We buy for a group of public water utilities, by open tender.
Their two-person crews need a sewer pipe inspection crawler with its cable reel and a handheld screen, to survey pipes that nobody can enter.

1. We will take 300 sets a year. The maker is a machining and sheet-metal shop. It can take on no casting or large moulding tools, and every set is put together by hand at a bench.
2. The crawler works in round sewers of 300 to 1,500 mm. It goes in through 600 mm manhole openings and must turn into the pipe from a chamber 1,000 mm wide.
3. In pipes of 300 to 600 mm the camera must sit within 30 mm of the pipe's axis. It must look squarely at the wall and into side connections all the way round. The crew also needs a view to the rear for backing out.
4. It reaches 120 m from the manhole at 15 m/min or more in any of these pipes, and climbs short ramps of 30 degrees.
5. The crawler is sealed to IP68, at 1 m depth for one hour, in sewage and grit.
6. The crew lowers and lifts it from street level. If it dies in the pipe, they must be able to haul it back with a pull of 490 N on its cable or on a rope.
7. The distance travelled is shown to within 1 per cent.
8. It runs from 230 V, van inverter or mains, at 150 W.
9. The whole set weighs no more than 32.5 kg, our allowance in the van, and nothing that one person carries weighs more than 25 kg.
10. The reel, packed for the road, fits a van shelf 550 mm long, 480 mm deep and 400 mm high.

# The design

The smallest pipe fixes the crawler and the longest run fixes the cable, so I start with those two.

**Standing in a round pipe**

I make the crawler 215 mm wide over the wheels. The tyres are cones, 74 mm in radius inside and 62 mm at the outer face, a slope of 22 degrees. That lies flat on the wall of a pipe of about 500 mm. In a 300 mm pipe the wall is steeper, so the tyre rides on its outer edge and the axles stand 43 mm below the pipe's axis. At 50 rpm the crawler then does 2π × 0.062 × 50 = 19 m/min, against 23 on a flat floor.

The crawler weighs about 12 kg, or 120 N. A 30 degree ramp takes 60 N of that along the slope and leaves 104 N pressing on the tyres. If only one axle drove and carried half of that, its tyres would need a friction coefficient of about 1.15, which wet concrete won't give. So all four wheels drive, and the crawler steers by skidding.

Four motors would be simplest, but each is 80 mm long and 36 mm across, and the bay is 282 mm long and 54 mm wide. Four don't fit in line and two don't fit abreast. I use two, end to end, one for each side. Each turns one axle through a mitre pair, and five idlers carry the drive to the other. With 27 teeth of module 1.5 the pitch diameter is 40.5 mm, and six of those make the 243 mm wheelbase. A chain would need fewer pieces but also a tensioner inside a sealed pocket.

Each side gives 3.8 N m, so the pair pushes 7.6 / 0.074 = 103 N. That leaves about 40 N on the ramp for the cable's drag. At the 5.7 N m peak a tooth carries 5.7 / 0.02025 = 280 N. The gears are case-hardened 16MnCr5, chiefly for wear. A double-row bearing in a bracket takes the mitre gear's thrust, so the gearbox shaft carries torque alone.

**Getting the camera to the axis**

The camera axis has to rise with the pipe size. A single arm would tip the head by as much as it swings, so I use a parallelogram with 203 mm links, which keeps the head level from 2 to 70 degrees. The axis goes from 143 to 327 mm above a flat floor. A motor would add a drive and seals for a setting that the crew knows before lowering, so the lift is set by hand. A 60 N gas strut carries most of the head's weight. Two sprung clamps hold the rest: 190 N × 0.2 × 2 faces is about 75 N each, and a thumb screw locks one of them.

The head rolls endlessly about the pipe's axis and the camera tilts 90 degrees each way, so it can face any spot on the wall. Each axis has a 16 mm gearmotor of 0.3 N m. The pan ratio of 48:18 gives about 0.75 N m after losses, and tilt about 0.5. The camera block weighs 0.3 kg, at most 0.07 N m at 25 mm, so the rest is there for the seals. A knock against a pipe joint could strip a small gearbox, so each pinion sits on a slip clutch set to 0.5 N m. After a slip the axis has to seek its zero again.

**126 m of cable**

The tether has 120 m for the pipe, 5 m for the manhole's depth and 1 m for three dead turns that stay on the drum. Its two 1.5 mm² cores, out and back, come to 3.05 ohms. The crawler needs about 103 W. At 24 V the most that this cable can deliver is 24² / (4 × 3.05) = 47 W, so I send 48 V and step it down on board. The 7.7 mm tether has aramid in it and is rated for 490 N.

It winds on a 90 mm core between 268 mm flanges, about 25 turns to a layer, and fills 9.7 layers. Counting drum turns would not give the distance, because a turn takes 0.31 m on the first layer and 0.74 m on the last. Instead the tether runs straight between two sheaves, and there a sprung roller presses it on a 31.8 mm measuring wheel, 100 mm a turn. A crossed-groove screw, chained 1:1 to the drum, moves this carriage 8 mm a turn and reverses at each end on ramped cams.

A dead crawler that is hauled back turns its motors into generators. A 15 ohm resistor on the belly cover switches in at 28 V and takes 28² / 15 = 52 W.

**Making 300 sets**

At this volume, and without casting tools, the hull, lift base, carrier and fork are milled from 6061. That lets me cut bearing seats and seal grooves in the same pieces. Most covers seal on 1.5 mm cord in grooves 1.15 mm deep. Shafts under lip seals are 420 stainless, hardened there and ground. Links are laser-cut 304 with one joggle. The reel has 5 mm aluminium side plates, laser-cut, on sawn crossbars with a milled window in each, and a bent aluminium box for the electrics. The drum's shaft is aluminium too, as the tether's rated pull bends it with only about 40 MPa. Most small sliding pieces are turned or milled acetal. Only the tyre needs a mould, and it is a small one. Motors, bearings, seals, slip rings, cameras, tether, chain and tablet are bought.

Between base and head one lead hangs in a free loop, slack over the whole lift. Slip rings take the wires through the pan axis and the drum. Leads between two halves of a housing have service loops, so they can be plugged with the halves 50 mm apart.

Assembly starts with the hull: idler pins, axles and gears, side covers, motors, belly cover, main board, lift base. Then come the stays and the left links, the finished head, the right links, the bail and the wheels. The level wind is built on the bench and slides into the reel as a unit. To change a motor, the belly cover comes off, then two screws and two dowels free the bracket with its motor. Four more screws part the two, while bearing and gear stay in the bracket.

**Check against the brief**

- Volume: no piece needs a casting tool, but 300 sets a year aren't shown until the milling and bench hours of a set are worked out.
- Pipes and manholes: met for size. Folded, the crawler is 215 mm wide and 203 mm high, and it hangs tail-down through the opening. With its plug it is about 590 mm long in the 1,000 mm chamber. Light in a 1,500 mm pipe is to be tested.
- Camera position: met. It sits 26 mm above the axis in a 300 mm pipe and can be centred up to about 670 mm. All-round view and rear camera: met.
- Speed: met, 19 m/min at worst. Reach: met for manholes up to 5 m deep, with 126 - 1 - 5 = 120 m; a tether of 120 m would fall 6 m short there. For deeper manholes it is missed by each further metre. The tether must then grow by as much, at 62 g a metre, but at the 24 turns that the screw gives a layer the drum's tenth is full, so how an eleventh winds has to be worked out and tried. The tether's drag round bends is to be tested. Ramp: met for torque on the crawler's own 60 N, but not shown for grip. With 40 N of cable drag the tyres need 100 / 104 = 0.96 in a wide pipe, which wet concrete won't give. The drag has to be measured, and tyres or tether changed to suit; grip on wet slime is to be tested.
- IP68: to be tested on every set, with an air charge that two pressure sensors then watch. How grit wears the lip seals is to be tested on a running crawler.
- Lowering: met, on a wire bail, with the crew's own rope and hook. The wire sees at most 120 × 94 / 4 / 12.3 = 230 MPa, and hard-drawn 301 bears over 1,000. Levelling the crawler takes a second rope on the tow eye. The bail has no friction and falls back, so catching it from street level for the lift out is to be tested.
- 490 N: met at the crawler, where plug and socket are rated for 1,000 N and the tow eye's M6 thread sees only 490 / 20 = 25 MPa in a straight pull. The tether is rated for just 490 N, so it has no margin beyond that, and a rope on the tow eye has to trail along from the start. At the reel I estimate 350 MPa in the traverse screw, hence its hardening; to be tested. The crank gives far less than 490 N, so a hard haul is done by hand on the tether or rope.
- Distance: to be tested for slip on a dirty cable.
- Power: about 103 W in the crawler, 20 W in the tether and 9 W in the box, 132 W from a 150 W supply. To keep to 150 W at the 230 V side, the supply must be 132 / 150 = 88 per cent efficient, which its order has to specify. The draw is to be measured.
- Mass: not shown yet. My sum is 12.3 kg for the crawler, 18.4 kg for the reel and about 1 kg for tablet, strap and mains cord, 31.7 kg in all, only 0.8 kg under the limit and without the crew's ropes and hook. The buyer must say whether those count. Steel for the control box, lid and top cover would add 2 kg, solid crossbars 1.3 kg and a steel drum shaft 0.6 kg, which would make 35.6 kg. A finished set must be weighed. The 25 kg limit is met.
- Shelf: met, 465 × 420 × 360 mm with the crank handle folded.

Three compromises remain. The control box holds 230 V, and its fan needs an open grille. So a milled hood, open only downward, covers the grille, and the mains inlet and the fuse holder on top are splash-proof types. This is still to be proved by spraying the running box, which needs shelter from rain until then. The sheaves bend the tether to only 7.2 times its diameter, because drum and exit rollers leave no more room. Its life at that bend stays open: the tether's maker must confirm it, or the reel needs larger sheaves and a frame with room for them. And the reel must stand at the manhole's rim, so that the tether leaves at 35 degrees or more below level and the sheaves, not the exit rollers, take the pull. There 490 N on the tether would drag it forward with 490 × cos 35° = 401 N, almost four times the 103 N that it weighs with the tether run out. So before each run the crew ties it back to the van with a strap through both hand slots; tied low, it would let the reel tip forward. The strap is rated for 2,500 N, and its 5 m, taken double, reach a van 2 m away. Between the slots it passes right over the drum's flanges, so it must be pulled taut: a slack strap would rub on them and could be wound in with the tether. Even a taut one can touch, as the slots start at 309 mm and the flanges reach 314, so a guard must be added there before release.

To the buyer: the spray test and the strap's guard hold up the release, for your crews' safety. Please also say whether ropes and hook count toward the 32.5 kg, and name your deepest manhole, as the model that follows has no tether for more than 5 m.

design.py (build123d, millimetres) builds the pieces and their assembly, and ends with product, the parts list, where each made piece names the folder of its shop programs. Its other words: bodies: what moves as one, the first standing still; joins: how the copies of a body hold; joints: a tree, each at 0 in the pose drawn; stops: copies that meet at the end of a range; loops: pins that close a linkage; couples: gears, screws, belts and cables; rolls: how it runs on the floor; springs: their two ends; cables: drawn only; order: each copy with the way it comes from, and how far; show: about six seconds of the product at work; along: threaded on before the wire is fixed; beside: lies by the product; yearly: how many are made in a year; spec: the ratings, loads, sizes and flows of such a product; drives: what moves each axis; tools: tool points with their payload. Part 1 of 6:

FILE: design.py
"""Sewer inspection crawler with its cable reel and tablet. X forward, Y left, Z up."""
from functools import cache
from math import acos, asin, atan2, cos, degrees, hypot, pi, radians, sin, sqrt, tan

from build123d import *


X, Y, Z = Vector(1, 0, 0), Vector(0, 1, 0), Vector(0, 0, 1)
BOTH = (-1, 1)  # right, left


def polar(r, angle):
    return r * cos(radians(angle)), r * sin(radians(angle))


def at(point, way=Z, across=None):
    """A place whose Z axis points along way."""
    return Location(Plane(origin=point, z_dir=way, x_dir=across or (Y if abs(Vector(way).X) > 0.9 else X)))


# ---- Standards
PITCH = {2: 0.4, 2.5: 0.45, 3: 0.5, 4: 0.7, 5: 0.8, 6: 1, 8: 1.25, 12: 1.5, 20: 1.5, 26: 1}  # ISO metric; fine from M12 on
CLEAR = {2: 2.2, 2.5: 2.7, 3: 3.4, 4: 4.5, 5: 5.5, 6: 6.6}
CAP_HEAD = {2: 3.8, 2.5: 4.5, 3: 5.5, 4: 7}  # ISO 4762
SUNK_HEAD = 2.24  # ISO 10642, times the thread
B6001, B6800, B6804, B3804 = (12, 28, 8, 17.1), (10, 19, 5, 12.9), (20, 32, 7, 23.8), (20, 32, 10, 23.8)  # bore, outside, width, over the inner ring
CORD, GROOVE_W, GROOVE_DEEP = 1.5, 2, 1.15  # O-ring cord, squeezed by 23%
GASKET_T, GASKET_GAP = 1, 0.8  # flat rubber, free and tightened
LEAD_IN, PLAY, TIGHT, BUSH_TIGHT, SLIP = 0.5, 0.04, 0.01, 0.04, 0.1  # bearing seats are k5, and M7 or H7; bush seats H7
DOWEL_FIT = 0.02  # an m6 dowel's hole is reamed so much smaller in one piece, and larger in the other
BOARD_T, PLUG_H = 1.6, 4.5
EDGE_BREAK = 0.3  # of open edges: chamfered on the hull and the reel's plates, brushed on the thin sheet; the solids leave it out

# ---- Wheels; z of the turned pieces counts outward from the crawler's middle plane
WIDTH, WHEELBASE = 215, 243
TYRE_R, TYRE_FACE_R, TYRE_W, TYRE_CROWN = 74, 62, 37, 7
LUGS, LUG_DEEP, LUG_GAP = 30, 3.5, 5.6
WHEEL_OUT = WIDTH / 2
WHEEL_IN = WHEEL_OUT - TYRE_W
RIM_OUT_R, RIM_IN_R, RIM_LIP = 50, 61, 3
RIM_MOUTH_R, RIM_DISH_R, RIM_WELL_R, RIM_SEAT_R, RIM_WELL_W = 41, 50, 46, 56, 10
SPOKES, SPOKE_W, SPOKE_SLOT, SPOKE_T, SPOKE_TURN = 5, 16, 10.5, 8, 3
SPOKE_FACE = WHEEL_OUT - 2.5
HUB_R, HUB_IN, HUB_FLATS = 15.5, 88, 10
HUB_PLAY = 0.12  # off the axle's hexagon, whose milled flats and the rim's broached ones stray by 0.05 a side together
WASHER_D, WASHER_T = 23, 2
WASHER_SEAT = SPOKE_FACE - WASHER_T
WHEEL_TURNS = (300, 240, 180, 60)  # how each rim sits on its hexagon

# ---- Hull; its origin lies on the axle line, midway between the axles
HULL_X, HULL_Y, HULL_Z, HULL_BEVEL = 158, 50, 34, 9
NOSE_X, NOSE_Y, NOSE_FROM, NOSE_DEEP, HORN_BEVEL = 147, 35, 70, 8, 8
BELLY_Y, BELLY_Z, BELLY_T = 38, -27, 5
BAY_X, BAY_Y, BAY_TOP, BAY_R = 141, 27, 21, 6.5  # motor bay
TRAIN_Y, TRAIN_R = 41, 23  # floor and half height of the gear pockets
SIDE_X, SIDE_T, SIDE_BEVEL, SIDE_EDGE, SIDE_BOSS_D, SIDE_BOSS_Y = 149, 10, 8, 1.5, 36, 68
SIDE_Y = HULL_Y + SIDE_T
SIDE_SCREW_Z, SIDE_SCREW_SEAT = 30.5, 6
SIDE_SCREWS = [(k * WHEELBASE / 8, s * SIDE_SCREW_Z) for k in (-3, -1, 1, 3) for s in BOTH] + [(e * 143, s * 22) for e in BOTH for s in BOTH]
SIDE_SEAL_R = TRAIN_R + 2.2
PRY_D, PRY_IN, PRY_DEEP = 14, 4, 1.5  # notches for a blade under the side covers' lower edge
BELLY_SCREWS = [(x, s * 33.5) for x in (-140, -84, -28, 28, 84, 140) for s in BOTH]
BELLY_SEAL = (BAY_X + 2.5, BAY_Y + 2.3, BAY_R + 2)
WIRE_WAY = (-122, -74, -12, 12)  # from the motor bay up into the rear housing
SOCKET_AT, TOW_EYE_AT = (-HULL_X, 0, 0), (-HULL_X, -32, 0)

# ---- Wheel drive: a gearmotor, a mitre pair and seven spur gears on each side
GEAR_M, GEAR_TEETH, GEAR_FROM, GEAR_W, BACKLASH = 1.5, 27, 41.5, 8, 0.12
GEAR_PITCH_D = GEAR_M * GEAR_TEETH
AXLES = [e * WHEELBASE / 2 for e in BOTH]
IDLERS = [k * GEAR_PITCH_D for k in range(-2, 3)]
IDLER_PIN_D, IDLER_PIN_L, IDLER_PIN_FROM, IDLER_PIN_TIGHT, IDLER_BUSH_D, IDLER_HUB = 8, 20, 34, 0.03, 12, 0.3
AXLE_D, AXLE_COLLAR_D, AXLE_STUB_D, AXLE_FROM = 12, 16, 8, 12
INNER_BEARING_Y, OUTER_BEARING_Y, AXLE_SEAL_Y, AXLE_SEAL = 32, 51, 61, (12, 24, 7)
KEY_W, KEY_L, KEYWAY_DEEP, KEYWAY_TO = 4, 8, 2.5, 7.8  # DIN 6885 for a 12 shaft
MITRE_KEY, MITRE_KEY_Z, MITRE_KEYWAY_DEEP, MITRE_KEYWAY_TO = (3, 14), 20.2, 1.8, 5.4  # width and length; 3 wide, as the gearbox's shaft has it
MITRE_M, MITRE_TEETH, MITRE_FACE, MITRE_SHOULDER, MITRE_BACK, MITRE_HUB_D, MITRE_SCREW = 1.5, 20, 6, 17.5, 28, 20, 23
MOTOR_D, MOTOR_L, MOTOR_X, MOTOR_PILOT_D, MOTOR_PCD, MOTOR_SHAFT_L = 36, 80, 86, 22, 28, 23
MOTOR_SCREWS = [polar(MOTOR_PCD / 2, 45 + 90 * k) for k in range(4)]
BRACKET_T, BRACKET_Y, BRACKET_TOP, BRACKET_DROP = WHEELBASE / 2 - MOTOR_X - MITRE_SHOULDER, 19, 20, 19
MOTOR_PLATE_T, MOTOR_PLATE_SCREWS, BRACKET_SPIGOT, BRACKET_BORE = 4, [(s * 15, e * 15.5) for e in BOTH for s in BOTH], (18, 1.5), 13
BRACKET_EAR_Y, BRACKET_SCREW, BRACKET_DOWEL, DOWEL_IN = 23, 7.5, 14, 5  # screws and dowels count from the motor's face
PILLAR_Y, PILLAR_FLAT, PILLAR_L = 19.5, 7, 16
DRIVE_PLUGS = {"loom": (-24, 19), "right": (0, -19), "left": (0, 19), "brake": (49, -19)}
RESISTOR, RESISTOR_AT, RESISTOR_HOLE, RESISTOR_LIFT = (21, 16, 5), (123, -14), 5, 4.5  # the brake resistor, on a boss of the belly cover
FLAT = 0.5  # depth of the flats under set screws
DRIVE_BOARD, DRIVE_BOARD_HOLES, DRIVE_BOARD_LIFT = (130, 46), [(x, s * 18.5) for x in (-60, 60) for s in BOTH], 3
GAP_PAD = (110, 26, DRIVE_BOARD_LIFT)  # leads the drive board's 8 W into the belly cover

# ---- Lift base; its origin lies on the deck, over the hull's
FLANGE_FROM, FLANGE_TO, FLANGE_Y, FLANGE_T, FLANGE_BEVEL = -149, 2, 46, 5, 9
HOUSE_FROM, HOUSE_TO, HOUSE_Y, HOUSE_H, HOUSE_WALL = -142, -66, 34, 55, 5
STEP_X, STEP_TO, STEP_Y, STEP_H = -46, -5, 30, 21
RIB_Y, RIB_PROUD = (6, 15), 4
ROOM_FROM, ROOM_TO, ROOM_TOP_TO, ROOM_Y = -133, -71, -80, 29
BASE_SEAL = ((ROOM_TO - ROOM_FROM) / 2 + 2.5, ROOM_Y + 2.5, BAY_R + 2.5)
ROOM_X = (ROOM_FROM + ROOM_TO) / 2
BASE_SCREWS = [(x, s * 40) for x in (-138, -96, -54) for s in BOTH]
GLAND_SEAT_D = 25  # takes a 15 mm socket
BASE_GLAND_AT, VALVE_AT, REAR_EYE_Z = (HOUSE_TO, 20, 34.5), (-112, HOUSE_Y, 32), 30
MAIN_BOARD, MAIN_BOARD_HOLES, MAIN_BOARD_LIFT = (58, 54), [(e * 24, s * 22) for e in BOTH for s in BOTH], 4
MAIN_WAY_AT, MAIN_WAY = (-12, 0), (10, 15)  # passes a 4-way XH plug, 12.3 x 5.7, beside the other lead
MODEM, MODEM_Z, VIDEO_BOARD = (40, 28, 9), 34, (38, 38, 8)
MAIN_PLUGS = {"tether": (-8, -15), "drive": (-10, 21.5), "head": (9.5, 21.5), "modem": (-9, -22.5), "video": (9, -22.5), "camera": (-24, -9), "lamps": (-24, 9)}

# ---- Lift: a parallelogram, a stay in the rear links' slots, and a gas strut
AXLE_Z = TYRE_R
DECK_Z = AXLE_Z + HULL_Z
REAR_PIVOT, FRONT_PIVOT, STRUT_FOOT = (-72, 43), (-24, 14), (-47, 32)  # x and height over the deck
LINK_L, LINK_T, REAR_LINK_W, FRONT_LINK_W, STAY_W, STAY_L = 203, 3, 16, 14, 14, 119
LIFT, LIFT_LOW, LIFT_HIGH = 53, 2, 70  # angle of the links: as drawn, folded, highest
CRANK_X, CRANK_Y = 16, 14
JOGGLE, JOGGLE_ANGLE, JOGGLE_R = 4, 20, 4
REAR_JOGGLE_X, FRONT_JOGGLE_X, STAY_JOGGLE_X = 60, 56, 28
PIVOT_D, BUSH_D, BUSH_FLANGE_D, BUSH_FLANGE_T, SLOT_W = 6, 8, 12, 1, 6.2
LAYER = LINK_T + BUSH_FLANGE_T  # a link with its bush
PIVOT_HEAD_D, PIVOT_HEAD_H, PIVOT_THREAD, END_PLAY = 10, 4, 7, 0.3
STUD_L, STUD_NECK_D, STUD_COLLAR = 14, 7, 2
STAY_SCREW_X = STAY_L - 11
BRIDGE_Y = STEP_Y + BUSH_FLANGE_T - JOGGLE
BRIDGE_X, BRIDGE_FRONT, BRIDGE_BACK, BRIDGE_GAP, BRIDGE_WEB, BRIDGE_END, JAM_Y = (-17, 8), 7, 29, 9.5, 6, 10, 21.5
CLAMP_L, CLAMP_WASHER, KNOB_D, KNOB_H = 20, (6.4, 12, 1.6), 24, 5
DISC_SPRING, DISC_FITTED = (6.2, 12.5, 0.5), 0.7  # DIN 2093 B, 0.85 high when free; two in series press with 190 N
CLAMP_SEAT = LINK_T + CLAMP_WASHER[2] + 2 * DISC_FITTED
STRUT_D, STRUT_ROD_D, STRUT_NECK, STRUT_BODY, STRUT_ROD_L, STRUT_EYE_D, STRUT_EYE_T = 15, 6, 25, 120, 125, 12, 8
STRUT_LUG_Y = (4, 14)  # left of the strut on the carrier, and right of it on the base, clear of the gland
BAIL_D, BAIL_Y, BAIL_R, BAIL_PIVOT = 5, 47, 10, (54, 8)
BAIL_LEG, BAIL_KINK, BAIL_UPPER, BAIL_APEX, BAIL_LEAN, BAIL_STUB = 184, 18, 80, 29, 136, 24
BAIL_THREAD, BAIL_PLAY = 8, 0.2  # a lock nut M5 on each stub, inside its eye
EYE_Y, EYE_W, EYE_R, EYE_FOOT, EYE_FOOT_T, EYE_SCREW = 33.8, 8, 6, 14, 4, 10

# ---- Carrier; its origin lies in its front face, on the pan axis
CARRIER_L, CARRIER_Y, CARRIER_Z = 30, 30, 41
LAMP_Y, LAMP_Z, LOBE_R, LOBE_L, LOBE_BLEND, CUP_DEEP = 25, 43.5, 16, 18, 10, 11
LAMPS = [(s * LAMP_Y, e * LAMP_Z) for e in BOTH for s in BOTH]
BEZEL_D, BEZEL_H, BEZEL_THREAD, BEZEL_IN, BEZEL_MOUTH, BEZEL_EYE, NOTCHES = 30, 6, 26, 7, 25, 18, 6
LAMP_GLASS, LAMP_GLASS_Z, LAMP_LED_D = (21, 3), -3.5, 16
UPPER_PIVOT = (-58, 15)
LOWER_PIVOT = (UPPER_PIVOT[0] + FRONT_PIVOT[0] - REAR_PIVOT[0], UPPER_PIVOT[1] + FRONT_PIVOT[1] - REAR_PIVOT[1])
STRUT_HEAD = (-71, 32)
BACK_X, BACK_STEP_X, BACK_STEP_Z, BACK_SEAT_X, BACK_RELIEF = -64, -52, -10, -36, (21.5, 31)
BACK_SCREWS, BACK_DOWELS = [(s * 26, e * 37) for e in BOTH for s in BOTH], [(s * 27, 0) for s in BOTH]
BACK_FACE, BACK_SEAL = -CARRIER_L, (23.4, 38.6, 5.5)
CELL_Y, CELL_Z, CELL_R, LEDGE_X, CELL_FLOOR = 21.5, 36.5, 3, -14, -44  # room for the pan drive
LAMP_WIRES = [(s * 19.5, e * 35) for e in BOTH for s in BOTH]
NECK_D, NECK_L, PAN_SEAL, PAN_BEARING_X = 38, 9, (20, 30, 6), -5
PAN_M, PAN_TEETH, PINION_TEETH, PAN_GEAR_X, PAN_GEAR_W, PINION_W = 0.8, 48, 18, -11, 4, 3.2
CLUTCH_D, CLUTCH_FLANGE, CLUTCH_THREAD, CLUTCH_FLATS, CLUTCH_WASHER, CLUTCH_NUT = 7, (10, 1.2), (6, 0.5), 5, (12, 0.5), (8, 2)  # a slip clutch in each pinion
CLUTCH_SPRING, CLUTCH_FITTED = (6.2, 12, 0.6), 0.75  # 0.95 high when free; about 400 N, at which the pinion slips at 0.5 N m
MAGNET, MAGNET_Z, HALL, HALL_Z, HALL_WIRE_Z = (4, 2), -15.2, (5, 7, 1.6), -17, -19  # the pan's zero
SPIGOT_D, DOG_D, DOG_L = 16, 2.5, 2  # the spindle's spigot in the fork, and the points of its screws
PAN_MOTOR_Z = PAN_M * (PAN_TEETH + PINION_TEETH) / 2
PLATE_T, PLATE_SCREWS = 10, [(s * 16.5, e * 21) for e in BOTH for s in BOTH]
SMALL_MOTOR_D, SMALL_MOTOR_L, SMALL_SHAFT_D, SMALL_SHAFT_L, SMALL_PILOT_D, SMALL_SCREW, MOTOR_WEB = 16, 41, 3, 10, 5, 5.5, 3
RING_D, RING_L, RING_FLANGE_D, RING_FLANGE_T, RING_SCREW = 12.5, 18, 22, 1.5, 8.7  # capsule slip ring
ROTOR_D, ROTOR_SEAT, AIR_D, AIR_DEEP, SPINDLE_AIR_R, PLATE_AIR_Z = 8, (-6.5, -1.5), 2.2, 10, 5.8, -11.8  # the way of the head's air charge past the slip ring
HEAD_BOARD, HEAD_BOARD_Z, HEAD_BOARD_HOLES, HEAD_BOARD_X, HEAD_WAY = (40, 50), -9.5, [(-15.5, -10), (15.5, 20.5)], -41, (11, 10)
HEAD_PLUGS = {"lead": (8, -21), "pan": (-2, 21), "lamps": (-16, 8), "ring": (16, 3), "zero": (-14, 21)}
HEAD_GLAND_AT, HEAD_VALVE_AT = (BACK_STEP_X, -8, -28), (BACK_STEP_X, 13, -28)

# ---- Fork and camera; their origin lies where the tilt axis crosses the pan axis
TILT_X = 94  # ahead of the carrier
FORK_FROM, FORK_ROOT, FORK_TO, FORK_IN, FORK_Y, FORK_Z, FORK_R = -84, -33, 25, 21, 30, 28.5, 14
COVER_T, COVER_EDGE, COVER_SLOPE, COVER_POCKET, COVER_SEAT = 5.5, 1, 30, 3.8, 1.4
COVER_SCREWS = [(x, e * 24.5) for x in (-78, -33.5, 11) for e in BOTH]
COVER_ROOM = (-77.5, 17, -17, 17)
COVER_MID = (COVER_ROOM[0] + COVER_ROOM[1]) / 2
COVER_SEAL = ((COVER_ROOM[1] - COVER_ROOM[0]) / 2 + 3, COVER_ROOM[3] + 3, 11)
FORK_ROOM, FORK_AIR_AT, SPINDLE_SCREW_X = (-70, -38, -16, 16), (-64, -9), -74.5
TRUNNION_D, TRUNNION_FROM, TILT_BEARING_Y, TRUNNION_SCREW_Y, TRUNNION_SEALS = 10, 12, 24, 17.8, (13.7, 22.3)  # the set screws lie outside the seals
TRUNNION_NOSE_D, TRUNNION_NOSE_TO, TRUNNION_BORE = 8.5, 15, 4  # the nose is so thin that its O-ring passes the set screw's hole untouched
TILT_TEETH, TILT_IDLER_TEETH, TILT_GEAR_Y, TILT_GEAR_W, TILT_PIN, PINION_ROOM_D = 38, 34, 30.3, 3.2, (4, 8), 18  # the module and the pinion are the pan's
TILT_IDLER_X = -PAN_M * (TILT_TEETH + TILT_IDLER_TEETH) / 2
TILT_MOTOR_X, TILT_MOTOR_Y = TILT_IDLER_X - PAN_M * (TILT_IDLER_TEETH + PINION_TEETH) / 2, TILT_GEAR_Y + TILT_GEAR_W - SMALL_SHAFT_L
CAMERA_FROM, CAMERA_Y, CAMERA_Z, CAMERA_SIDE_Z, CAMERA_TOP_Y, CAMERA_SLOPE = -18, 20.5, 30, 24, 6.5, 10
CAMERA_ROOM_Z, CAMERA_LEDGE, CAMERA_WALL, CAP_T = 20.5, -6, 9, 3
CAP_SCREWS = [(s * 16.2, e * 19) for e in BOTH for s in BOTH]
MODULE_SCREWS = [(s * 6.5, s * 13.8) for s in BOTH]
FACE_T, FACE_R, FACE_LOBE_R, LED_AT = 3, 14.5, 7.5, 22
FACE_SCREWS = [(s * 5.8, e * 12.5) for e in BOTH for s in BOTH]
WINDOW_D, LED_GLASS_D, GLASS_T, LENS_HOLE, LED_HOLE, LED_DEEP = 20, 11, 2, 15, 8, 6.5
PORT_LED_D, PORT_LENS_D, PORT_WIRE_D, PORT_WIRE_AT = 7.5, 3.2, 2.4, 2.75  # the wire hole lies under the notch of the LED's board

# ---- Reel; its origin lies on the floor under the front edge of the box-side plate's outer face
REEL_AT = (-800, 480, 0)
REEL_L, REEL_W, REEL_H, REEL_T = 465, 300, 360, 5
REEL_OUTLINE = [(-REEL_L, 0, 10), (-385, 0, 5), (-305, 76, 30), (-222, 76, 30), (-142, 0, 5), (-10, 0, 3), (0, 10, 3), (0, 109, 5), (-76, 182, 36),
                (0, 256, 5), (0, 304, 5), (-44, REEL_H, 5), (-REEL_L, REEL_H, 10)]
HAND_SLOT, ENCODER_HOLE_D, DRUM_HOLES = (-287, -187, 309, 337), 48, (6, 30, 48, -15)
PIN_HOLES = [(-51, 337), (-78, 323), (-80, 300)]
BAR_W, BAR_H, BAR_SCREW = 45, 15, 15
BAR_WINDOW, BAR_END = 32, 20  # width of the window in each crossbar, which saves 0.3 kg, and the solid length at its ends
BARS = [(-83, 31), (-420, 31), (-105, 350.5), (-393, 350.5)]
FOOT_H, FOOT_T, FOOT_SCREW_Z = 22, 15, 11
SHEET_T, SHEET_R = 1.2, 1.2
TOP_FROM, TOP_TO, TOP_DROP, TOP_SCREW_Z, TOP_SCREWS_X = -457, -47, 18, 350, (-433, -248, -62)
TOP_PLAY = 0.3  # to each plate: the bent and coated cover goes in after the sawn crossbars have set the plates apart
TOP_SLOTS, TOP_SLOT = 5, (11, 3.5, 65)  # count; length, width, pitch
DRUM_AT, DRUM_R, FLANGE_SHEET, DRUM_FROM, DRUM_TO, CORE_D, CORE_WALL = (-262, 180), 134, 3, 31, 232, 90, 3
TETHER_D, COIL_R, COIL_TURNS = 7.7, 112, 25  # drawn nested; 126 m take 9.7 layers, or 10 at the screw's 24 turns, and stay 12 under the flanges' rims even if none nests
SHAFT_D, SHAFT_TO, SHAFT_BORE, SHAFT_FLATS = 22, 340, 12, 17  # it stands out so that fingers pass between crank and plate
DRUM_HUB_D, DRUM_HUB_L, DRUM_HUB_T, DRUM_HUB_SCREW = 38, 15, 8, 9
DRUM_SCREWS = [polar(31, 45 + 90 * k) for k in range(4)]
ANCHOR_SLOT, ANCHOR_SLOT_R, ANCHOR_SLOT_ANGLE, WIRE_HOLE = (28, 12), 52, 210, 6  # the tether's inner end; its first three turns stay on the core
CLIP_R, CLIP_REACH, CLIP_T, CLIP_BORE, ACCESS_D, CONNECTOR, CONNECTOR_R = 36, 12, 1.5, 7, 10, (12, 40, 12), 80
CLIP_AT = (0, -CLIP_R)
HOUSING_D, HOUSING_T, HOUSING_SCREWS = 60, 10, [polar(23, 90 * k) for k in range(4)]
CRANK_R, CRANK_W, CRANK_T, HANDLE_D, HANDLE_L, HANDLE_PIVOT = 85, 30, 8, 22, 56, 13
DRAG_AT, DRAG_L, DRAG_TRAVEL, RIVET_NUT_D, RIVET_NUT_T, DRAG_NUT = (-385, 141), 60, 3.5, 11, 1.5, (8, 30, 6)
PAD_D, PAD_L, PAD_NOSE_D, PAD_BORE, PAD_FLOOR = 12, 30, 8, 8.2, 2
DRAG_WIRE, DRAG_SPRING_D, DRAG_COILS, DRAG_FREE = 1, 7.6, 6, 18  # 20 N as drawn, and 38 N with the knob down on its lock nut
DRAG_TIP = REEL_W + RIVET_NUT_T + DRAG_NUT[2] + DRAG_TRAVEL - DRAG_L - DRUM_TO - FLANGE_SHEET  # from the drum's flange
SCREW_AT, SCREW_D, SCREW_LEAD, SCREW_FROM, SCREW_TURNS, TRACK_W, TRACK_DEEP = (-102, 310), 12, 8, 36, 24, 2, 1.5
LAND_TRIM, TURN_ROUND = 2, 0.8  # the lands end, and the carriage turns back, so far short of where the grooves' middles meet
RUN_OUT, CAM_PIN, CAM_PIN_Z = 7, (2, 12), 14  # the relief under each return cam, and the spring pin that clocks it
BLOCK_W, BLOCK_H, BLOCK_T, BLOCK_SCREW = 26, 42, 12, 15
ROD_AT, ROD_D = (-22, 285), 10
CHAIN_Y, CHAIN_PITCH, CHAIN_LINKS, ROLLER_D, SPROCKET_TEETH, SPROCKET_T, SPROCKET_HUB = 270, 6.35, 86, 3.3, 21, 2.8, (32, 11)  # ISO 606 04C
SPROCKET_R = CHAIN_PITCH / 2 / sin(pi / SPROCKET_TEETH)
CHAIN_SPAN = hypot(SCREW_AT[0] - DRUM_AT[0], SCREW_AT[1] - DRUM_AT[1])
CHAIN_ANGLE = degrees(atan2(SCREW_AT[1] - DRUM_AT[1], SCREW_AT[0] - DRUM_AT[0]))
CARRIAGE_Y = SCREW_FROM + SCREW_LEAD * (2 + (CHAIN_ANGLE - 180) / 360)  # where the pawl, behind the screw, finds the right-hand groove
CARRIAGE_W, CHEEK_T = 18, 3
NUT_BLOCK, PAWL_D, PAWL_L = (-28, 12, -14, 14), 10.5, 11  # about the screw
BLADE_L, BLADE_T, BLADE_POINT, BLADE_EDGE, HORN_Z, SADDLE_R = 10.3, 1.4, 2.2, 0.3, 2.2, 4.8  # the pawl wraps 130 degrees of the screw, and a crossing gapes 90
COUNTER_AT, COUNTER_D, COUNTER_W, COUNTER_SCREW = (-66, 280), 31.8, 14, 3  # 100 mm of tether a turn
PINCH_D, PINCH_W, PINCH_PIN, PINCH_TRAVEL = 14, 10, (4, 24), (-1, 1.5)  # it follows a tether of 6.7 to 9.2
PINCH_ANGLE = 235  # the run through the nip falls so steeply that the tether wraps the first sheave by 35 degrees from a full drum, and more from an empty one
SHEAVE_D, SHEAVE_RIM_D, SHEAVE_RIM_W, SHEAVE_GROOVE, SHEAVE_HUB_D, SHEAVE_PIN_D, SHEAVE_RUN = 48, 54, 12, 8.5, 16, 10, 33  # one before and one after the nip
SLIDE_W = CARRIAGE_W - 0.6  # of what runs between the cheeks
YOKE_T, YOKE, YOKE_PINS, SPRING_SEAT, SEAT_HOLES, SPRING_POCKET = 9, (-5, 20), (0, 12), (26, 47), (35, 43), (6, 4)  # from the pinch roller's axis away from the nip
PINCH_WIRE, PINCH_SPRING_D, PINCH_COILS, PINCH_FREE = 0.8, 5.6, 8, 18  # 16 N as drawn, 12 to 22 N over the travel
PINCH_FITTED = SPRING_SEAT[0] - YOKE[1] + 2 * SPRING_POCKET[1]


def from_nip(down, along=0):
    """A spot so far under the tether's middle in the nip, and so far along its straight run."""
    return tuple(c + u + v for c, u, v in zip(COUNTER_AT, polar((COUNTER_D + TETHER_D) / 2 + down, PINCH_ANGLE), polar(along, PINCH_ANGLE + 90)))


NIP_AT, SHEAVES = from_nip(0), [from_nip((SHEAVE_D + TETHER_D) / 2, e * SHEAVE_RUN) for e in BOTH]
PINCH_AT, *SEAT_SCREWS = (from_nip((PINCH_D + TETHER_D) / 2 + z) for z in (0, *SEAT_HOLES))
NUT_SCREWS, NOSE_SCREWS = [(-122, 319.5), (-122, 300.5)], [(-39, 286), (-39, 275)]
NOSE_TOP, NOSE_HOLES, NOSE_HOLE_D, NOSE_HOLE_MOUTH = 9, ((-15, 4), (3, 7)), 3, 1.5  # x from the guide rod, and depth; the front hole takes oil down to the rod
CHEEK_SCREWS = NUT_SCREWS + NOSE_SCREWS + SEAT_SCREWS
CHEEK_OUTLINE = [(-86, 325, 6), (-129, 325, 4), (-129, 250, 10), (-116, 212, 8), (-58, 212, 8), (-52, 256, 10), (-33, 268, 3), (-33, 294, 3)]
ENCODER_GLAND_Z, ENCODER_BOSS_H, ENCODER_GLAND_H, ENCODER_FLANGE = -28, 2, 9, (37, 3)
ENCODER_D, ENCODER_L, ENCODER_PILOT_D, ENCODER_SHAFT_D, ENCODER_SCREWS = 38, 38, 20, 6, [polar(15, 90 + 120 * k) for k in range(3)]
EXIT_AT, EXIT_LEAN, EXIT_Y, EXIT_D, EXIT_L, EXIT_PIN_D, EXIT_PLATE_W = (-23, 265), 14, 15, 21, 44, 8, 22
PLUG_AT = (-22, CARRIAGE_Y, 199)
BOX_FROM, BOX_TO, BOX_LOW, BOX_HIGH, POST_L = -407, -98, 45, 265, 50
BOX_L, BOX_H, BOX_DEEP = BOX_TO - BOX_FROM, BOX_HIGH - BOX_LOW, POST_L + SHEET_T
FOAM_W, FOAM_T, FOAM_GAP, FILTER = 4, 3, 1.9, (134, 34, 3)  # the lid's seal, free and tightened, and the mat over the vents
BOX_AT = ((BOX_FROM + BOX_TO) / 2, (BOX_LOW + BOX_HIGH) / 2)
# in the box: x forward and y up from its middle, z out from the plate
LID_SCREWS = [(x, e * 102) for x in (-130, 0, 130) for e in BOTH] + [(s * 146, e * 55) for s in BOTH for e in BOTH]
WALL_MID = 27
FAN_Y, FAN, FAN_SCREW, ANTENNA_Y, ANTENNA_SCREW, SMA_D = 79, (40, 10), 16, -31, 15, 6.35
GRILLE_HOLE_D, GRILLE_HOLE_AT = 3, (10, 13)  # four, between the ends of the slots
HOOD, HOOD_WALL, HOOD_POST = (-22, 21, 21, 22), 2, (3.5, 9)  # from the fan's middle down, up and to each side, and out from the wall; half width and height of the posts
SWITCH_X, SWITCH_CUT, FUSE_X = -92, (30, 22), -141
STOP_Y, INLET_Y, INLET_CUT, INLET_SCREW, VENTS_X = 28, -30, (28, 20), 20, range(-60, 61, 10)
SUPPLY_AT, SUPPLY, ROUTER_AT, ROUTER, EAR = (-35, -48), (159, 97, 30), (92, 5), (60, 90, 20), 5
BOX_EARS = [(c[0] + s * (size[0] / 2 + EAR), c[1]) for c, size in ((SUPPLY_AT, SUPPLY), (ROUTER_AT, ROUTER)) for s in BOTH]
BOX_RING = (DRUM_AT[0] - BOX_AT[0], DRUM_AT[1] - BOX_AT[1])
ACCESS_AT = tuple(c + v for c, v in zip(BOX_RING, polar(CLIP_R, CHAIN_ANGLE + 90)))  # the way to the tether clip's screw
BOX_MODEM_AT, COUNTER_BOARD_AT, COUNTER_BOARD, COUNTER_BOARD_HOLES = (-10, 78), (55, 82), (64, 40), [(e * 27.5, s * 15.5) for e in BOTH for s in BOTH]
COUNTER_PLUGS = {"supply": (-14, -15), "router": (12, -15), "modem": (-27, 0), "fan": (27, 0), "encoder": (12, 15)}
DRUM_RING, DRUM_RING_SCREWS = (22, 26, 44), [polar(17.5, 45 + 180 * k) for k in range(2)]
EARTH_AT, LID_EARTH_AT, BOX_GROMMET = (-135, -80), (20, -70), (125, 92)
TABLET, TABLET_RIM, TABLET_AT, TABLET_TURN = (194, 126, 8), 6, (-217, -238), 41
STRAP, STRAP_AT = (20, 100, 25), (-900, 340, 0)  # rolled up beside the reel; at work it runs through both hand slots to the van


# ---- Places worked out from the sizes
def slider_at(angle):
    """How far along the rear link the stay's screw stands."""
    dx, dz = (f - r for f, r in zip(FRONT_PIVOT, REAR_PIVOT))
    c, s = polar(1, angle)
    return dx * c + dz * s + sqrt(STAY_L ** 2 - (dz * c - dx * s) ** 2)


def on_deck(spot, y=0):
    return Vector(spot[0], y, DECK_Z + spot[1])


def xyz(spot, y=0):
    return Vector(spot[0], y, spot[1])


def slope(a, b):
    return degrees(atan2(b.Z - a.Z, b.X - a.X))


def side_frame(point, side, angle=0):
    """Z outward on that side, X at angle above forward."""
    return at(point, Y * side, xyz(polar(1, angle)))


HULL, BASE, REEL = Pos(0, 0, AXLE_Z), Pos(0, 0, DECK_Z), Pos(*REEL_AT)
DRIVES = [HULL, HULL * Rot(0, 0, 180)]  # the left drive is the right one turned end for end
HEAD_AT = on_deck(REAR_PIVOT) + xyz(polar(LINK_L, LIFT)) - xyz(UPPER_PIVOT)
TILT_AT = HEAD_AT + X * TILT_X
HEAD, FORK = Pos(HEAD_AT), Pos(TILT_AT)
SLIDER_AT = on_deck(REAR_PIVOT) + xyz(polar(slider_at(LIFT), LIFT))
STAY_ANGLE = slope(on_deck(FRONT_PIVOT), SLIDER_AT)
STRUT_TOP = HEAD_AT + xyz(STRUT_HEAD)
STRUT_WAY = (STRUT_TOP - on_deck(STRUT_FOOT)).normalized()
FRONT_EYE = at((FORK_TO, 0, 0), X)  # on the camera block
REAR_EYE = at((HOUSE_FROM, 0, REAR_EYE_Z), -X, Z)  # on the lift base
BOX = REEL * side_frame(xyz(BOX_AT), -1)


# ---- Features; each acts on the part that is being built
def xy(z):
    return Plane.XY.offset(z)


def yz(x):
    return Plane.YZ.offset(x)


def xz(y):
    """Sketched in x and z; lengths run toward -Y."""
    return Plane.XZ.offset(-y)


def box(u0, u1, v0, v1, r=0):
    return [(u0, v0, r), (u1, v0, r), (u1, v1, r), (u0, v1, r)]


def centred(u, v, r=0, about=(0, 0)):
    return box(about[0] - u, about[0] + u, about[1] - v, about[1] + v, r)


def bevelled(u0, u1, v0, v1, c):
    return [(u0 + c, v0), (u1 - c, v0), (u1, v0 + c), (u1, v1 - c), (u1 - c, v1), (u0 + c, v1), (u0, v1 - c), (u0, v0 + c)]


def mirrored(half):
    """A whole outline from the corners on one side of its u axis."""
    return half + [(u, -v, *r) for u, v, *r in reversed(half)]


def polygon(corners, across_flats):
    return [polar(across_flats / 2 / cos(pi / corners), 360 * k / corners) for k in range(corners)]


def outline(corners):
    """The face inside corners (u, v) or (u, v, radius)."""
    points, arcs = [Vector(*c[:2]) for c in corners], []
    for k, corner in enumerate(corners):
        p, r = points[k], (*corner, 0)[2]
        a, b = (points[k - 1] - p).normalized(), (points[(k + 1) % len(points)] - p).normalized()
        half = radians(a.get_angle(b)) / 2
        arcs.append((p + a * (r / tan(half)), p + (a + b).normalized() * (r / sin(half) - r), p + b * (r / tan(half))) if r else (p,))
    edges = [Edge.make_three_point_arc(*arc) for arc in arcs if len(arc) == 3]
    edges += [Edge.make_line(a[-1], b[0]) for a, b in zip(arcs, arcs[1:] + arcs[:1]) if (a[-1] - b[0]).length > 1e-5]
    face = Face(Wire(edges))
    return face if face.normal_at().Z > 0 else -face


def pad(plane, length, *shapes, mode=Mode.ADD):
    """Extrudes outlines or sketches from the plane."""
    with BuildSketch(plane) as sketch:
        add([outline(s) if isinstance(s, list) else s for s in shapes])
    extrude(sketch.sketch, amount=length, dir=plane.z_dir, mode=mode)


def cut(plane, length, *shapes):
    pad(plane, length, *shapes, mode=Mode.SUBTRACT)


def disc(d, about=(0, 0)):
    return Pos(*about) * Face(Wire.make_circle(d / 2))


def spin(profile, places=(Location(),), mode=Mode.ADD):
    """Revolves a profile (radius, z) about the Z axis of each place."""
    solid = Solid.revolve(Plane.XZ * outline(profile), 360, Axis.Z)
    add([place * solid for place in places], mode=mode)


def steps(*lengths):
    """The profile of a solid shaft: its first z, then (diameter, z at which that diameter ends)."""
    z, profile = lengths[0], [(0, lengths[0])]
    for d, end in lengths[1:]:
        profile, z = profile + [(d / 2, z), (d / 2, end)], end
    return profile + [(0, z)]


def tube(bore, d, z0, z1):
    return box(bore / 2, d / 2, z0, z1)


def drill(points, way, *holes, mouth=0):
    """Holes into a face that looks along way: (diameter, depth) from the widest on; mouth is the width of a 90 degree chamfer."""
    profile = steps(0, *((d, -depth) for d, depth in holes))
    if mouth:
        profile[1:2] = [(holes[0][0] / 2 + mouth, 0), (holes[0][0] / 2, -mouth)]
    spin(profile, [at(p, way) for p in points], Mode.SUBTRACT)


def tap(points, way, m, depth):
    """Blind threads, drilled three pitches deeper."""
    drill(points, way, (m, depth), (m - PITCH[m], depth + 3 * PITCH[m]))


def countersink(points, way, m, depth):
    drill(points, way, (CLEAR[m], depth), mouth=(SUNK_HEAD * m - CLEAR[m]) / 2)


def seal_groove(plane, u, v, r, about=(0, 0)):
    """Groove for an O-ring whose middle runs round a rounded rectangle; it is sunk against the plane's normal."""
    inner, outer = (outline(centred(u + w, v + w, r + w, about)) for w in (-GROOVE_W / 2, GROOVE_W / 2))
    cut(plane, -GROOVE_DEEP, Face(outer.outer_wire(), [inner.outer_wire()]))


def ring_groove(d, z):
    """Corners of an O-ring groove in a shaft's profile, with z rising."""
    return [(d / 2, z - GROOVE_W / 2), (d / 2 - GROOVE_DEEP, z - GROOVE_W / 2), (d / 2 - GROOVE_DEEP, z + GROOVE_W / 2), (d / 2, z + GROOVE_W / 2)]


def involute(module, teeth, backlash):
    """A spur gear's outline, 20 degrees, with a tooth on +X."""
    pitch = module * teeth / 2
    base, root, tip = pitch * cos(radians(20)), pitch - 1.25 * module, pitch + module
    unroll = lambda r: tan(acos(base / r)) - acos(base / r)
    half = lambda r: degrees((pi * module / 2 - backlash) / (2 * pitch) + unroll(pitch) - unroll(max(r, base)))
    start, edges = max(base, root), []
    for a in (360 * k / teeth for k in range(teeth)):
        for s in BOTH:
            edges.append(Edge.make_three_point_arc(*(polar(r, a + s * half(r)) for r in (start, (start + tip) / 2, tip))))
            if start > root:
                edges.append(Edge.make_line(polar(root, a + s * half(root)), polar(start, a + s * half(root))))
        edges.append(Edge.make_three_point_arc(*(polar(tip, a + s * half(tip)) for s in (-1, 0, 1))))
        edges.append(Edge.make_three_point_arc(*(polar(root, a + t) for t in (half(root), 180 / teeth, 360 / teeth - half(root)))))
    return Face(Wire(edges))


def cut_teeth(module, teeth, z, width, backlash):
    cut(xy(z), width, Face(Wire.make_circle(module * (teeth / 2 + 2)), [involute(module, teeth, backlash).outer_wire()]))


def journal(bearing):
    """Radius of the shaft under it."""
    return (bearing[0] + TIGHT) / 2


def seat(bearing):
    """Diameter of the bore round it."""
    return bearing[1] - TIGHT


def sliding_seat(bearing):
    """The same for an outer ring that is pushed in by hand."""
    return bearing[1] + TIGHT


def keyway(plane, width, length, z):
    """For a round-ended key in a shaft along Z; the plane is its floor."""
    cut(plane, width, centred(width / 2, length / 2, width / 2, (0, z)))


def d_section(d):
    """A shaft with one flat toward +X."""
    return disc(d) & outline(box(-d, d / 2 - FLAT, -d, d))


# ---- Hull and wheel drive
def make_hull():
    """One billet: motor bay from below, a gear pocket in each flank, and a nose that is recessed for the folded head."""
    with BuildPart() as hull:
        pad(xz(HULL_Y), 2 * HULL_Y, bevelled(-HULL_X, HULL_X, -HULL_Z, HULL_Z, HULL_BEVEL))
        cut(xy(-HULL_Z), 2 * HULL_Z, mirrored([(NOSE_X, NOSE_Y), (HULL_X - HORN_BEVEL, NOSE_Y), (HULL_X, NOSE_Y + HORN_BEVEL)]))
        cut(xy(HULL_Z), -NOSE_DEEP, mirrored([(NOSE_FROM, NOSE_Y, BAY_R), (HULL_X, NOSE_Y)]))
        cut(xy(-HULL_Z), HULL_Z + BELLY_Z, centred(HULL_X, BELLY_Y))
        cut(xy(BELLY_Z), -BELLY_Z, centred(BAY_X, BAY_Y, BAY_R))
        pillar = MOTOR_X + BRACKET_T / 2  # the motor brackets hang under four pillars
        waist = [(pillar - PILLAR_L, BAY_Y, BAY_R), (pillar - PILLAR_FLAT, PILLAR_Y), (pillar + PILLAR_FLAT, PILLAR_Y), (pillar + PILLAR_L, BAY_Y, BAY_R), (BAY_X, BAY_Y, BAY_R)]
        cut(xy(0), BAY_TOP, mirrored([(-x, *rest) for x, *rest in reversed(waist)] + waist))
        tap([(e * (MOTOR_X + BRACKET_SCREW), s * BRACKET_EAR_Y, 0) for e in BOTH for s in BOTH], -Z, 4, 8.5)
        drill([(e * (MOTOR_X + BRACKET_DOWEL), s * BRACKET_EAR_Y, 0) for e in BOTH for s in BOTH], -Z, (4 - DOWEL_FIT, DOWEL_IN + 1))
        cut(xy(BAY_TOP), HULL_Z - BAY_TOP, box(*WIRE_WAY, BAY_R))
        for s in BOTH:
            cut(xz(s * HULL_Y), s * (HULL_Y - TRAIN_Y), centred(WHEELBASE / 2 + TRAIN_R, TRAIN_R, TRAIN_R))
            drill([(x, s * TRAIN_Y, 0) for x in AXLES], Y * s, (sliding_seat(B6001), TRAIN_Y - INNER_BEARING_Y), (MITRE_HUB_D + 4, TRAIN_Y - BAY_Y + 1), mouth=LEAD_IN)
            drill([(x, s * TRAIN_Y, 0) for x in IDLERS], Y * s, (IDLER_PIN_D, TRAIN_Y - IDLER_PIN_FROM + 1), mouth=LEAD_IN)
            tap([(x, s * HULL_Y, z) for x, z in SIDE_SCREWS], Y * s, 3, 7)
        tap([(x, y, BELLY_Z) for x, y in BELLY_SCREWS], -Z, 3, 6.5)
        tap([(x, y, HULL_Z) for x, y in BASE_SCREWS] + [(ROOM_X + x, y, HULL_Z) for x, y in MAIN_BOARD_HOLES], Z, 3, 7)
        tap([(BAIL_PIVOT[0] + e * EYE_SCREW, s * EYE_Y, HULL_Z) for e in BOTH for s in BOTH], Z, 3, 7)
        drill([SOCKET_AT], -X, (20, HULL_X - BAY_X))  # M20 x 1.5 for the tether socket
        tap([TOW_EYE_AT], -X, 6, 11)
    return hull.part

def make_side_cover():
    """Closes a gear pocket, slides over the outer bearings and carries the axle seals. Z outward from the hull's flank."""
    with BuildPart() as cover:
        pad(xy(0), SIDE_T, bevelled(-SIDE_X, SIDE_X, -HULL_Z, HULL_Z, SIDE_BEVEL))
        chamfer(cover.faces().sort_by(Axis.Z)[-1].edges(), SIDE_EDGE)
        pad(xy(SIDE_T), SIDE_BOSS_Y - SIDE_Y, *(disc(SIDE_BOSS_D, (x, 0)) for x in AXLES))
        drill([(x, 0, 0) for x in AXLES], -Z, (sliding_seat(B6001), OUTER_BEARING_Y + B6001[2] - HULL_Y), (20, SIDE_BOSS_Y - HULL_Y), mouth=LEAD_IN)
        drill([(x, 0, SIDE_BOSS_Y - HULL_Y) for x in AXLES], Z, (AXLE_SEAL[1], SIDE_BOSS_Y - AXLE_SEAL_Y), mouth=LEAD_IN)
        drill([(x, 0, 0) for x in IDLERS], -Z, (IDLER_PIN_D + SLIP, IDLER_PIN_FROM + IDLER_PIN_L - HULL_Y + 1.5), mouth=LEAD_IN)
        seal_groove(Plane.XY.reverse(), WHEELBASE / 2 + SIDE_SEAL_R, SIDE_SEAL_R, SIDE_SEAL_R)
        cut(xy(0), PRY_DEEP, *(disc(PRY_D, (x, PRY_IN - HULL_Z - PRY_D / 2)) for x in AXLES))
        drill([(x, y, SIDE_T) for x, y in SIDE_SCREWS], Z, (6, SIDE_T - SIDE_SCREW_SEAT), (CLEAR[3], SIDE_T))
        cut(xy(SIDE_SCREW_SEAT), SIDE_T, *(box(x - 3, x + 3, y, y * 1.2) for x, y in SIDE_SCREWS if abs(y) == SIDE_SCREW_Z))
    return cover.part


def make_belly_cover():
    """Closes the motor bay and carries the drive board and the brake resistor. Z up from the sealing face."""
    with BuildPart() as cover:
        pad(xy(0), -BELLY_T, centred(NOSE_X - 0.5, BELLY_Y - 0.1, 3))
        pad(xy(0), DRIVE_BOARD_LIFT, *(disc(7, p) for p in DRIVE_BOARD_HOLES))
        tap([(*p, DRIVE_BOARD_LIFT) for p in DRIVE_BOARD_HOLES], Z, 2.5, 4.5)
        pad(xy(0), RESISTOR_LIFT, centred(RESISTOR[0] / 2, RESISTOR[1] / 2, 2, RESISTOR_AT))
        tap([(RESISTOR_AT[0] + RESISTOR_HOLE, RESISTOR_AT[1], RESISTOR_LIFT)], Z, 3, 6)
        seal_groove(Plane.XY, *BELLY_SEAL)
        countersink([(*p, -BELLY_T) for p in BELLY_SCREWS], -Z, 3, BELLY_T)
    return cover.part


def make_motor_plate():
    """: it comes off the bracket with the motor, whose keyed shaft slides out of the mitre gear. Z along that shaft, from the motor's face; Y up."""
    with BuildPart() as plate:
        pad(xy(0), MOTOR_PLATE_T, box(-BRACKET_Y, BRACKET_Y, -BRACKET_DROP, BRACKET_TOP, 4))
        drill([(0, 0, 0)], -Z, (MOTOR_PILOT_D, 2.2), mouth=0.3)
        drill([(0, 0, MOTOR_PLATE_T)], Z, (BRACKET_SPIGOT[0], MOTOR_PLATE_T))
        countersink([(*p, MOTOR_PLATE_T) for p in MOTOR_SCREWS], Z, 3, MOTOR_PLATE_T)
        drill([(*p, 0) for p in MOTOR_PLATE_SCREWS], -Z, (CLEAR[3], MOTOR_PLATE_T))
    return plate.part


def make_motor_bracket():
    """: its double-row bearing takes the mitre gear's radial load and thrust off the gearbox, and both stay in it when a motor is changed. Placed as the motor plate is."""
    with BuildPart() as bracket:
        half = [(BAY_Y - 0.3, -BRACKET_DROP), (BAY_Y - 0.3, 0), (BRACKET_Y, 0), (BRACKET_Y, BRACKET_TOP, 4)]
        pad(xy(MOTOR_PLATE_T), BRACKET_T - MOTOR_PLATE_T, half + [(-u, *rest) for u, *rest in reversed(half)])
        pad(xy(MOTOR_PLATE_T), -BRACKET_SPIGOT[1], disc(BRACKET_SPIGOT[0] - PLAY))
        drill([(0, 0, BRACKET_T)], Z, (seat(B3804), B3804[2]), (26, B3804[2] + 1.5), (BRACKET_BORE, BRACKET_T), mouth=LEAD_IN)
        tap([(*p, MOTOR_PLATE_T) for p in MOTOR_PLATE_SCREWS], -Z, 3, 7)
        drill([(s * BRACKET_EAR_Y, 0, BRACKET_SCREW) for s in BOTH], Y, (CLEAR[4], BRACKET_DROP))
        drill([(s * BRACKET_EAR_Y, 0, BRACKET_DOWEL) for s in BOTH], Y, (4 + DOWEL_FIT, BRACKET_DROP))
    return bracket.part


AXLE_TO = WASHER_SEAT - 0.5
AXLE_PROFILE = [(0, AXLE_FROM), (AXLE_STUB_D / 2 - LEAD_IN, AXLE_FROM), ((AXLE_STUB_D - PLAY) / 2, AXLE_FROM + LEAD_IN), ((AXLE_STUB_D - PLAY) / 2, MITRE_BACK),
                (AXLE_D / 2 - LEAD_IN, MITRE_BACK), (journal(B6001), MITRE_BACK + LEAD_IN), (journal(B6001), INNER_BEARING_Y + B6001[2]), (AXLE_COLLAR_D / 2, INNER_BEARING_Y + B6001[2]),
                (AXLE_COLLAR_D / 2, GEAR_FROM), (journal(B6001), GEAR_FROM), (journal(B6001), AXLE_SEAL_Y - 1), ((AXLE_D - PLAY) / 2, AXLE_SEAL_Y), ((AXLE_D - PLAY) / 2, AXLE_TO - 1.2),
                (AXLE_D / 2 - 1.2, AXLE_TO), (0, AXLE_TO)]
KEY_Y, MITRE_KEY_SEAT = GEAR_FROM + KEY_L / 2 + 1, AXLE_STUB_D / 2 - MITRE_KEYWAY_DEEP


def make_axle():
    """: keyways for the mitre gear and the spur gear, a hard land for the seal, and a hexagon for the rim."""
    with BuildPart() as axle:
        spin(AXLE_PROFILE)
        keyway(xz(-MITRE_KEY_SEAT), *MITRE_KEY, MITRE_KEY_Z)
        keyway(yz(AXLE_D / 2 - KEYWAY_DEEP), KEY_W, KEY_L, KEY_Y)
        cut(xy(HUB_IN), AXLE_TO - HUB_IN, disc(2 * AXLE_D) - outline(polygon(6, HUB_FLATS - HUB_PLAY)))
        tap([(0, 0, AXLE_TO)], Z, 5, 11.5)
    return axle.part


GEAR_TIP_R, GEAR_HUB_R = GEAR_PITCH_D / 2 + GEAR_M, AXLE_COLLAR_D / 2 + 0.5
AXLE_GEAR_PROFILE = [(AXLE_D / 2 + LEAD_IN, 0), (GEAR_TIP_R, 0), (GEAR_TIP_R, GEAR_W), (GEAR_HUB_R, GEAR_W), (GEAR_HUB_R, OUTER_BEARING_Y - GEAR_FROM),
                     ((AXLE_D + PLAY) / 2, OUTER_BEARING_Y - GEAR_FROM), ((AXLE_D + PLAY) / 2, LEAD_IN)]
IDLER_PROFILE = [(IDLER_BUSH_D / 2, -IDLER_HUB), (GEAR_HUB_R, -IDLER_HUB), (GEAR_HUB_R, 0), (GEAR_TIP_R, 0), (GEAR_TIP_R, GEAR_W), (GEAR_HUB_R, GEAR_W), (GEAR_HUB_R, GEAR_W + IDLER_HUB),
                 (IDLER_BUSH_D / 2 + LEAD_IN, GEAR_W + IDLER_HUB), (IDLER_BUSH_D / 2, GEAR_W + IDLER_HUB - LEAD_IN)]


def make_axle_gear():
    with BuildPart() as gear:
        spin(AXLE_GEAR_PROFILE)
        cut_teeth(GEAR_M, GEAR_TEETH, 0, GEAR_W, BACKLASH)
        cut(xy(0), OUTER_BEARING_Y - GEAR_FROM, box(0, KEYWAY_TO, -KEY_W / 2, KEY_W / 2))
    return gear.part


def make_idler_gear():
    """: its hub keeps the teeth off the pocket's walls."""
    with BuildPart() as gear:
        spin(IDLER_PROFILE)
        cut_teeth(GEAR_M, GEAR_TEETH, 0, GEAR_W, BACKLASH)
    return gear.part


IDLER_SEAT_R, IDLER_RUN_R, IDLER_SEAT_L = (IDLER_PIN_D + IDLER_PIN_TIGHT) / 2, (IDLER_PIN_D - PLAY) / 2, TRAIN_Y - IDLER_PIN_FROM
IDLER_PIN_PROFILE = [(0, 0), (IDLER_SEAT_R - LEAD_IN, 0), (IDLER_SEAT_R, LEAD_IN), (IDLER_SEAT_R, IDLER_SEAT_L), (IDLER_RUN_R, IDLER_SEAT_L + 0.4), (IDLER_RUN_R, IDLER_PIN_L - LEAD_IN),
                     (IDLER_RUN_R - LEAD_IN, IDLER_PIN_L), (0, IDLER_PIN_L)]


def make_idler_pin():
    """: tight in the hull, and ground to e7 under the bush, whose bore is H7 once it is pressed in."""
    with BuildPart() as pin:
        spin(IDLER_PIN_PROFILE)
    return pin.part


RIM_BED = [(RIM_WELL_R, WHEEL_OUT - RIM_LIP), (RIM_WELL_R, WHEEL_OUT - RIM_LIP - RIM_WELL_W), (RIM_OUT_R, WHEEL_OUT - RIM_LIP - RIM_WELL_W), (RIM_SEAT_R, WHEEL_IN + RIM_LIP)]
RIM_PROFILE = [(0, HUB_IN), (HUB_R, HUB_IN), (HUB_R, SPOKE_FACE - SPOKE_T), (RIM_MOUTH_R, SPOKE_FACE - SPOKE_T), (RIM_MOUTH_R, HUB_IN), (RIM_DISH_R, WHEEL_IN), (RIM_IN_R, WHEEL_IN), (RIM_IN_R, WHEEL_IN + RIM_LIP),
               *reversed(RIM_BED), (RIM_OUT_R, WHEEL_OUT - RIM_LIP), (RIM_OUT_R, WHEEL_OUT), (RIM_MOUTH_R, WHEEL_OUT), (RIM_MOUTH_R, SPOKE_FACE),
               (WASHER_D / 2 + 1, SPOKE_FACE), (WASHER_D / 2 + 1, WASHER_SEAT), (0, WASHER_SEAT)]


def make_rim():
    """A dished rim with five slotted spokes."""
    reach = RIM_MOUTH_R - 0.5
    with BuildSketch() as window:
        Circle(reach)
        Circle(HUB_R + 1, mode=Mode.SUBTRACT)
        with PolarLocations(reach / 2, SPOKES, SPOKE_TURN):
            Rectangle(reach + 2, SPOKE_W, mode=Mode.SUBTRACT)
        fillet(window.vertices(), 3.1)
        with PolarLocations((reach + HUB_R + 1) / 2, SPOKES, SPOKE_TURN):
            RectangleRounded(reach - HUB_R - 2, SPOKE_SLOT, 4.2)
    with BuildPart() as rim:
        spin(RIM_PROFILE)
        cut(xy(SPOKE_FACE), -SPOKE_T, window.sketch)
        cut(xy(HUB_IN), WASHER_SEAT - HUB_IN, polygon(6, HUB_FLATS))
    return rim.part


TYRE_FACE = WHEEL_OUT - 0.5
TYRE_BED = [(RIM_OUT_R + 0.05, TYRE_FACE), (RIM_OUT_R + 0.05, WHEEL_OUT - RIM_LIP), *((r + 0.05, z) for r, z in RIM_BED), (RIM_IN_R + 0.05, WHEEL_IN + RIM_LIP), (RIM_IN_R + 0.05, WHEEL_IN)]


def make_tyre():
    """Conical, so that it lies flat on the pipe's wall."""
    tread = lambda less: [(TYRE_R - less, WHEEL_IN), (TYRE_R - less, WHEEL_IN + TYRE_CROWN), (TYRE_FACE_R - less, TYRE_FACE)]
    with BuildPart() as tyre:
        spin(TYRE_BED + tread(0))
        gap = Solid.extrude(xz(LUG_GAP / 2) * outline(tread(LUG_DEEP) + [(TYRE_R + 1, TYRE_FACE), (TYRE_R + 1, WHEEL_IN)]), -Y * LUG_GAP)
        with PolarLocations(0, LUGS, 180 / LUGS - 90):
            add(gap, mode=Mode.SUBTRACT)
    return tyre.part


WASHER_PROFILE = [(CLEAR[5] / 2, 0), (WASHER_D / 2, 0), (WASHER_D / 2, WASHER_T - LEAD_IN), (WASHER_D / 2 - LEAD_IN, WASHER_T), (CLEAR[5] / 2, WASHER_T)]


def make_hub_washer():
    with BuildPart() as washer:
        spin(WASHER_PROFILE)
    return washer.part


# ---- Lift
def cut_windows(eye):
    """Seats for a lens window, two lamp ports and the face plate's screws, in the face at the place eye."""
    spots = lambda points: [(eye * Pos(*p)).position for p in points]
    way, deep = Plane(eye).z_dir, GLASS_T + GROOVE_DEEP
    drill(spots([(0, 0)]), way, (WINDOW_D + 0.2, deep), (LENS_HOLE, CAMERA_WALL))
    drill(spots([(0, e * LED_AT) for e in BOTH]), way, (LED_GLASS_D + 0.2, deep), (LED_HOLE, LED_DEEP))
    tap(spots(FACE_SCREWS), way, 2, 4)
    return spots([(0, e * (LED_AT - PORT_WIRE_AT)) for e in BOTH])


def make_lift_base():
    """Deck cover, housing for the main board and the rear camera, and seat of the lift's lower pivots."""
    with BuildPart() as base:
        pad(xy(0), FLANGE_T, bevelled(FLANGE_FROM, FLANGE_TO, -FLANGE_Y, FLANGE_Y, FLANGE_BEVEL))
        chamfer(base.faces().sort_by(Axis.Z)[-1].edges(), SIDE_EDGE)
        pad(xy(FLANGE_T), STEP_H - FLANGE_T, mirrored([(HOUSE_TO - 3, HOUSE_Y), (STEP_X - 4, HOUSE_Y), (STEP_X, STEP_Y, 8.5), (STEP_TO - 2, STEP_Y), (STEP_TO, STEP_Y - 2)]))
        pad(xy(FLANGE_T), HOUSE_H - FLANGE_T, bevelled(HOUSE_FROM, HOUSE_TO, -HOUSE_Y, HOUSE_Y, 2))
        chamfer(base.faces().sort_by(Axis.Z)[-1].edges(), 1)
        ribs = [(HOUSE_TO, RIB_Y[0] - RIB_PROUD, 3.3), (HOUSE_TO + RIB_PROUD, RIB_Y[0]), (HOUSE_TO + RIB_PROUD, RIB_Y[1]), (HOUSE_TO, RIB_Y[1], 3.3), (HOUSE_TO, RIB_Y[1] + 4), (HOUSE_TO - 2, RIB_Y[1] + 4)]
        pad(xy(STEP_H), HOUSE_H - STEP_H - 1.5, mirrored(ribs))
        x, z = STRUT_FOOT
        pad(xz(-STRUT_LUG_Y[0]), STRUT_LUG_Y[1] - STRUT_LUG_Y[0], [(x - 7, STEP_H), (x + 26, STEP_H), (x + 26, STEP_H + 1.5), (x + 4, z + 6, 6), (x - 7, z + 6)])
        drill([xyz(STRUT_FOOT, -STRUT_LUG_Y[0])], Y, (4, STRUT_LUG_Y[1] - STRUT_LUG_Y[0]))
        cut(xy(0), STEP_H, box(ROOM_FROM, ROOM_TO, -ROOM_Y, ROOM_Y, BAY_R))
        cut(xy(STEP_H), HOUSE_H - HOUSE_WALL - STEP_H, box(ROOM_FROM, ROOM_TOP_TO, -ROOM_Y, ROOM_Y, BAY_R))
        seal_groove(Plane((ROOM_X, 0, 0), X, -Z), *BASE_SEAL)
        countersink([(*p, FLANGE_T) for p in BASE_SCREWS], Z, 3, FLANGE_T)
        for s in BOTH:
            tap([xyz(REAR_PIVOT, s * HOUSE_Y), xyz(FRONT_PIVOT, s * STEP_Y)], Y * s, 4, PIVOT_THREAD + 1.2)
        drill([Vector(BASE_GLAND_AT) + X * RIB_PROUD], X, (GLAND_SEAT_D, RIB_PROUD))
        drill([BASE_GLAND_AT], X, (12, 10.5), (12 - PITCH[12], HOUSE_TO - ROOM_TOP_TO + 6))
        drill([VALVE_AT], Y, (8, HOUSE_Y - ROOM_Y))
        drill(cut_windows(REAR_EYE), -X, (PORT_WIRE_D, CAMERA_WALL + 1))
    return base.part
